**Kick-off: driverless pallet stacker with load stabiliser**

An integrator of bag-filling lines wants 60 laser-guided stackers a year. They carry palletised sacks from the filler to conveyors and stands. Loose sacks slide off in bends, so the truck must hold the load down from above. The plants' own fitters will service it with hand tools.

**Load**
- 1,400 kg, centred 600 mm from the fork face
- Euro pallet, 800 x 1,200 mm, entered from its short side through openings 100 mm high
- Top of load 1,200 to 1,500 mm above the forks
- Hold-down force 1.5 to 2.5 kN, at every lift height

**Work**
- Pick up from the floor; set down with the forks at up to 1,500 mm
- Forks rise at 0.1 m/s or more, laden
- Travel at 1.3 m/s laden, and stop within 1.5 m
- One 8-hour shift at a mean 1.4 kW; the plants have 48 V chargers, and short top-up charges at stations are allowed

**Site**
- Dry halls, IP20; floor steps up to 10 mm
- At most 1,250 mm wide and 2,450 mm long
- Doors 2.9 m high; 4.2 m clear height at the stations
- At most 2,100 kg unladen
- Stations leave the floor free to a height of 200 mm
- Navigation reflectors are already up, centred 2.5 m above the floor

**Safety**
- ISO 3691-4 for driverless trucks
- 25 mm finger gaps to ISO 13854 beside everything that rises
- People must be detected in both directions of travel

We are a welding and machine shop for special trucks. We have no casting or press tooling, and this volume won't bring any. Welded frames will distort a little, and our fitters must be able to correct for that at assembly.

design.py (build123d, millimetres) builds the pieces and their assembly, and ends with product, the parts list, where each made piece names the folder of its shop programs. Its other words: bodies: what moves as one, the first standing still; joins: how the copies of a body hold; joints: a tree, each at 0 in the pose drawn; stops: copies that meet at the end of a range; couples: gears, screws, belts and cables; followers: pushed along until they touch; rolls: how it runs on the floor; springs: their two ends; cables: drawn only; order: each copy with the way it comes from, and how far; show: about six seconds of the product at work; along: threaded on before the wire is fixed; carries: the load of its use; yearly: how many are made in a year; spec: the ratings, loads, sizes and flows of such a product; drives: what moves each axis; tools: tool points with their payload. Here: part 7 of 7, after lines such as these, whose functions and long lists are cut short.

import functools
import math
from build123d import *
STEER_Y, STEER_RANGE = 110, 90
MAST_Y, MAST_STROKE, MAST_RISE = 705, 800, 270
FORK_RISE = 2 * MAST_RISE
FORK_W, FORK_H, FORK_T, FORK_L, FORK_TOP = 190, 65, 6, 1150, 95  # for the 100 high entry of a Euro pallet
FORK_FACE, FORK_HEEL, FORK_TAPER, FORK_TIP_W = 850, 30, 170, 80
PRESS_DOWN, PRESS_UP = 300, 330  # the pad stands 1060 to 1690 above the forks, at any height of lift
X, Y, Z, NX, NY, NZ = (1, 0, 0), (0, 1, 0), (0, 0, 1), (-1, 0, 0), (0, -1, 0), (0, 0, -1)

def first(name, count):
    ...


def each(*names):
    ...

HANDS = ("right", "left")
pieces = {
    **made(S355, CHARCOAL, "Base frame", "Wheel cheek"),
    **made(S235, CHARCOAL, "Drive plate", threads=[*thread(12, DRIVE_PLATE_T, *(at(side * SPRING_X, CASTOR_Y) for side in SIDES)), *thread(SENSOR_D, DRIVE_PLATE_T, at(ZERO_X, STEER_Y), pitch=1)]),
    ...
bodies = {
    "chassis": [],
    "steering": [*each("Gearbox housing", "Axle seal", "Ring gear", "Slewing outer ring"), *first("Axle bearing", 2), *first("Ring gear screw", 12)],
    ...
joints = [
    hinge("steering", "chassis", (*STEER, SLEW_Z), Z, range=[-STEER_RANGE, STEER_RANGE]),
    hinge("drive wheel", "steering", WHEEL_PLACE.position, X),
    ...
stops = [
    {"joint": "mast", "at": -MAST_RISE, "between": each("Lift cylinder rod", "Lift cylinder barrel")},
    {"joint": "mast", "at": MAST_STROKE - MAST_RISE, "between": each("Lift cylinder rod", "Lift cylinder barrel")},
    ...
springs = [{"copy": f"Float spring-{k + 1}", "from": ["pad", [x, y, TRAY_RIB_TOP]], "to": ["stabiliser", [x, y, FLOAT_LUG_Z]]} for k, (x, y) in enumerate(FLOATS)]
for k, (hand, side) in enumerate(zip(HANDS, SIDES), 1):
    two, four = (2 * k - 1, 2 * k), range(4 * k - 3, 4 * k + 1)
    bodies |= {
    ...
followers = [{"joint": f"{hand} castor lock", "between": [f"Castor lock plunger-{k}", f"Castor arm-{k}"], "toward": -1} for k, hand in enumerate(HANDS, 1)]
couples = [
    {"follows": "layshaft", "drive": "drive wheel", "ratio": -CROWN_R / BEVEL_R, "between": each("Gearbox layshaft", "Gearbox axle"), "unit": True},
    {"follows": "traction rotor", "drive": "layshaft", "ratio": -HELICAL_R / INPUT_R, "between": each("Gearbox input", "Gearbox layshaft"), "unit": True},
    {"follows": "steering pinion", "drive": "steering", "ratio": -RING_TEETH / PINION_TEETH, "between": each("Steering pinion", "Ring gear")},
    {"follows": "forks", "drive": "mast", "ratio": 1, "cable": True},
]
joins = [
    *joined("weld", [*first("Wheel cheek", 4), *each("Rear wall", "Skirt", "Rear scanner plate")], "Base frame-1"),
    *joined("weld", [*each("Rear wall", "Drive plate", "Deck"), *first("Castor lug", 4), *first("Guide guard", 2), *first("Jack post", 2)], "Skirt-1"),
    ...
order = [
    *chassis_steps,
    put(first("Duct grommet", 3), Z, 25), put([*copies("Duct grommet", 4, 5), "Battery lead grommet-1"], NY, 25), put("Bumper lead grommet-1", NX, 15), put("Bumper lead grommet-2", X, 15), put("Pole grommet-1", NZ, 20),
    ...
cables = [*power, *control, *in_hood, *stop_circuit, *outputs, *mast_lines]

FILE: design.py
product = {
    "name": "Laser-guided pallet stacker with load stabiliser",
    "yearly": 60,
    "pieces": pieces,
    "bodies": bodies,
    "joins": joins,
    "joints": joints,
    "stops": stops,
    "couples": couples,
    "followers": followers,
    "springs": springs,
    "cables": cables,
    "drives": [
        {"joint": "drive wheel", "by": each("Traction stator", "Traction rotor"), "rated": 190, "peak": 450, "speed": 690, "brake": True, "with": "steering"},
        {"joint": "steering", "by": each("Steering motor", "Steering shaft"), "rated": 250, "peak": 400, "speed": 60},
        {"joint": "mast", "by": each("Lift cylinder barrel", "Lift cylinder rod"), "rated": 40000, "peak": 45000, "speed": 55, "brake": True},  # both cylinders, at 160 and 180 bar
        {"joint": "stabiliser", "by": each("Stabiliser cylinder barrel", "Stabiliser cylinder rod"), "rated": 4000, "peak": 4800, "speed": 85, "brake": True},  # both, at 25 and 30 bar
    ],
    "tools": [{"on": "Fork blade-1", "at": [0, FORK_FACE + 600, FORK_TOP + FORK_RISE], "payload_kg": 1400}],
    "rolls": {"along": list(NY), "driven_by": "drive wheel",
              "wheels": [["drive wheel", "Drive tyre-1"], *([f"{hand} castor wheel", f"Castor wheel-{k}"] for k, hand in enumerate(HANDS, 1)), *([f"load roller {k}", f"Load roller tread-{k}"] for k in range(1, 5))]},
    "carries": [{"on": first("Fork blade", 2), "newtons": 13700}],
    "order": order,
    "show": [
        {"move": {"mast": -MAST_RISE, "stabiliser": PRESS_UP}, "seconds": 1},
        {"move": {"drive wheel": -360}, "seconds": 1.2},
        {"move": {"stabiliser": -PRESS_DOWN}, "seconds": 1},
        {"move": {"mast": MAST_STROKE - MAST_RISE}, "seconds": 1.5},
        {"move": {"mast": 0, "stabiliser": 0}, "seconds": 1},
        {"light": True, "seconds": 0.3},
        {"move": {"drive wheel": 180}, "seconds": 1.2},
        {"move": {"steering": STEER_RANGE}, "seconds": 0.8},
        {"move": {"steering": 0}, "seconds": 0.8},
    ],
    "spec": {
        "grams": 1600000,
        "volts": 48, "watts": 1400, "run_hours": 8, "ip": 20,  # mean power over a shift, with top-up charges at the station
        # The forks' joint counts from the moving mast: from the floor they rise twice as far with half this force
        "work": [{"drive": "mast", "by": "fluid", "out": "forks", "travel": MAST_STROKE, "newtons": 2 * 13700, "rated": 40000}],
    },
}
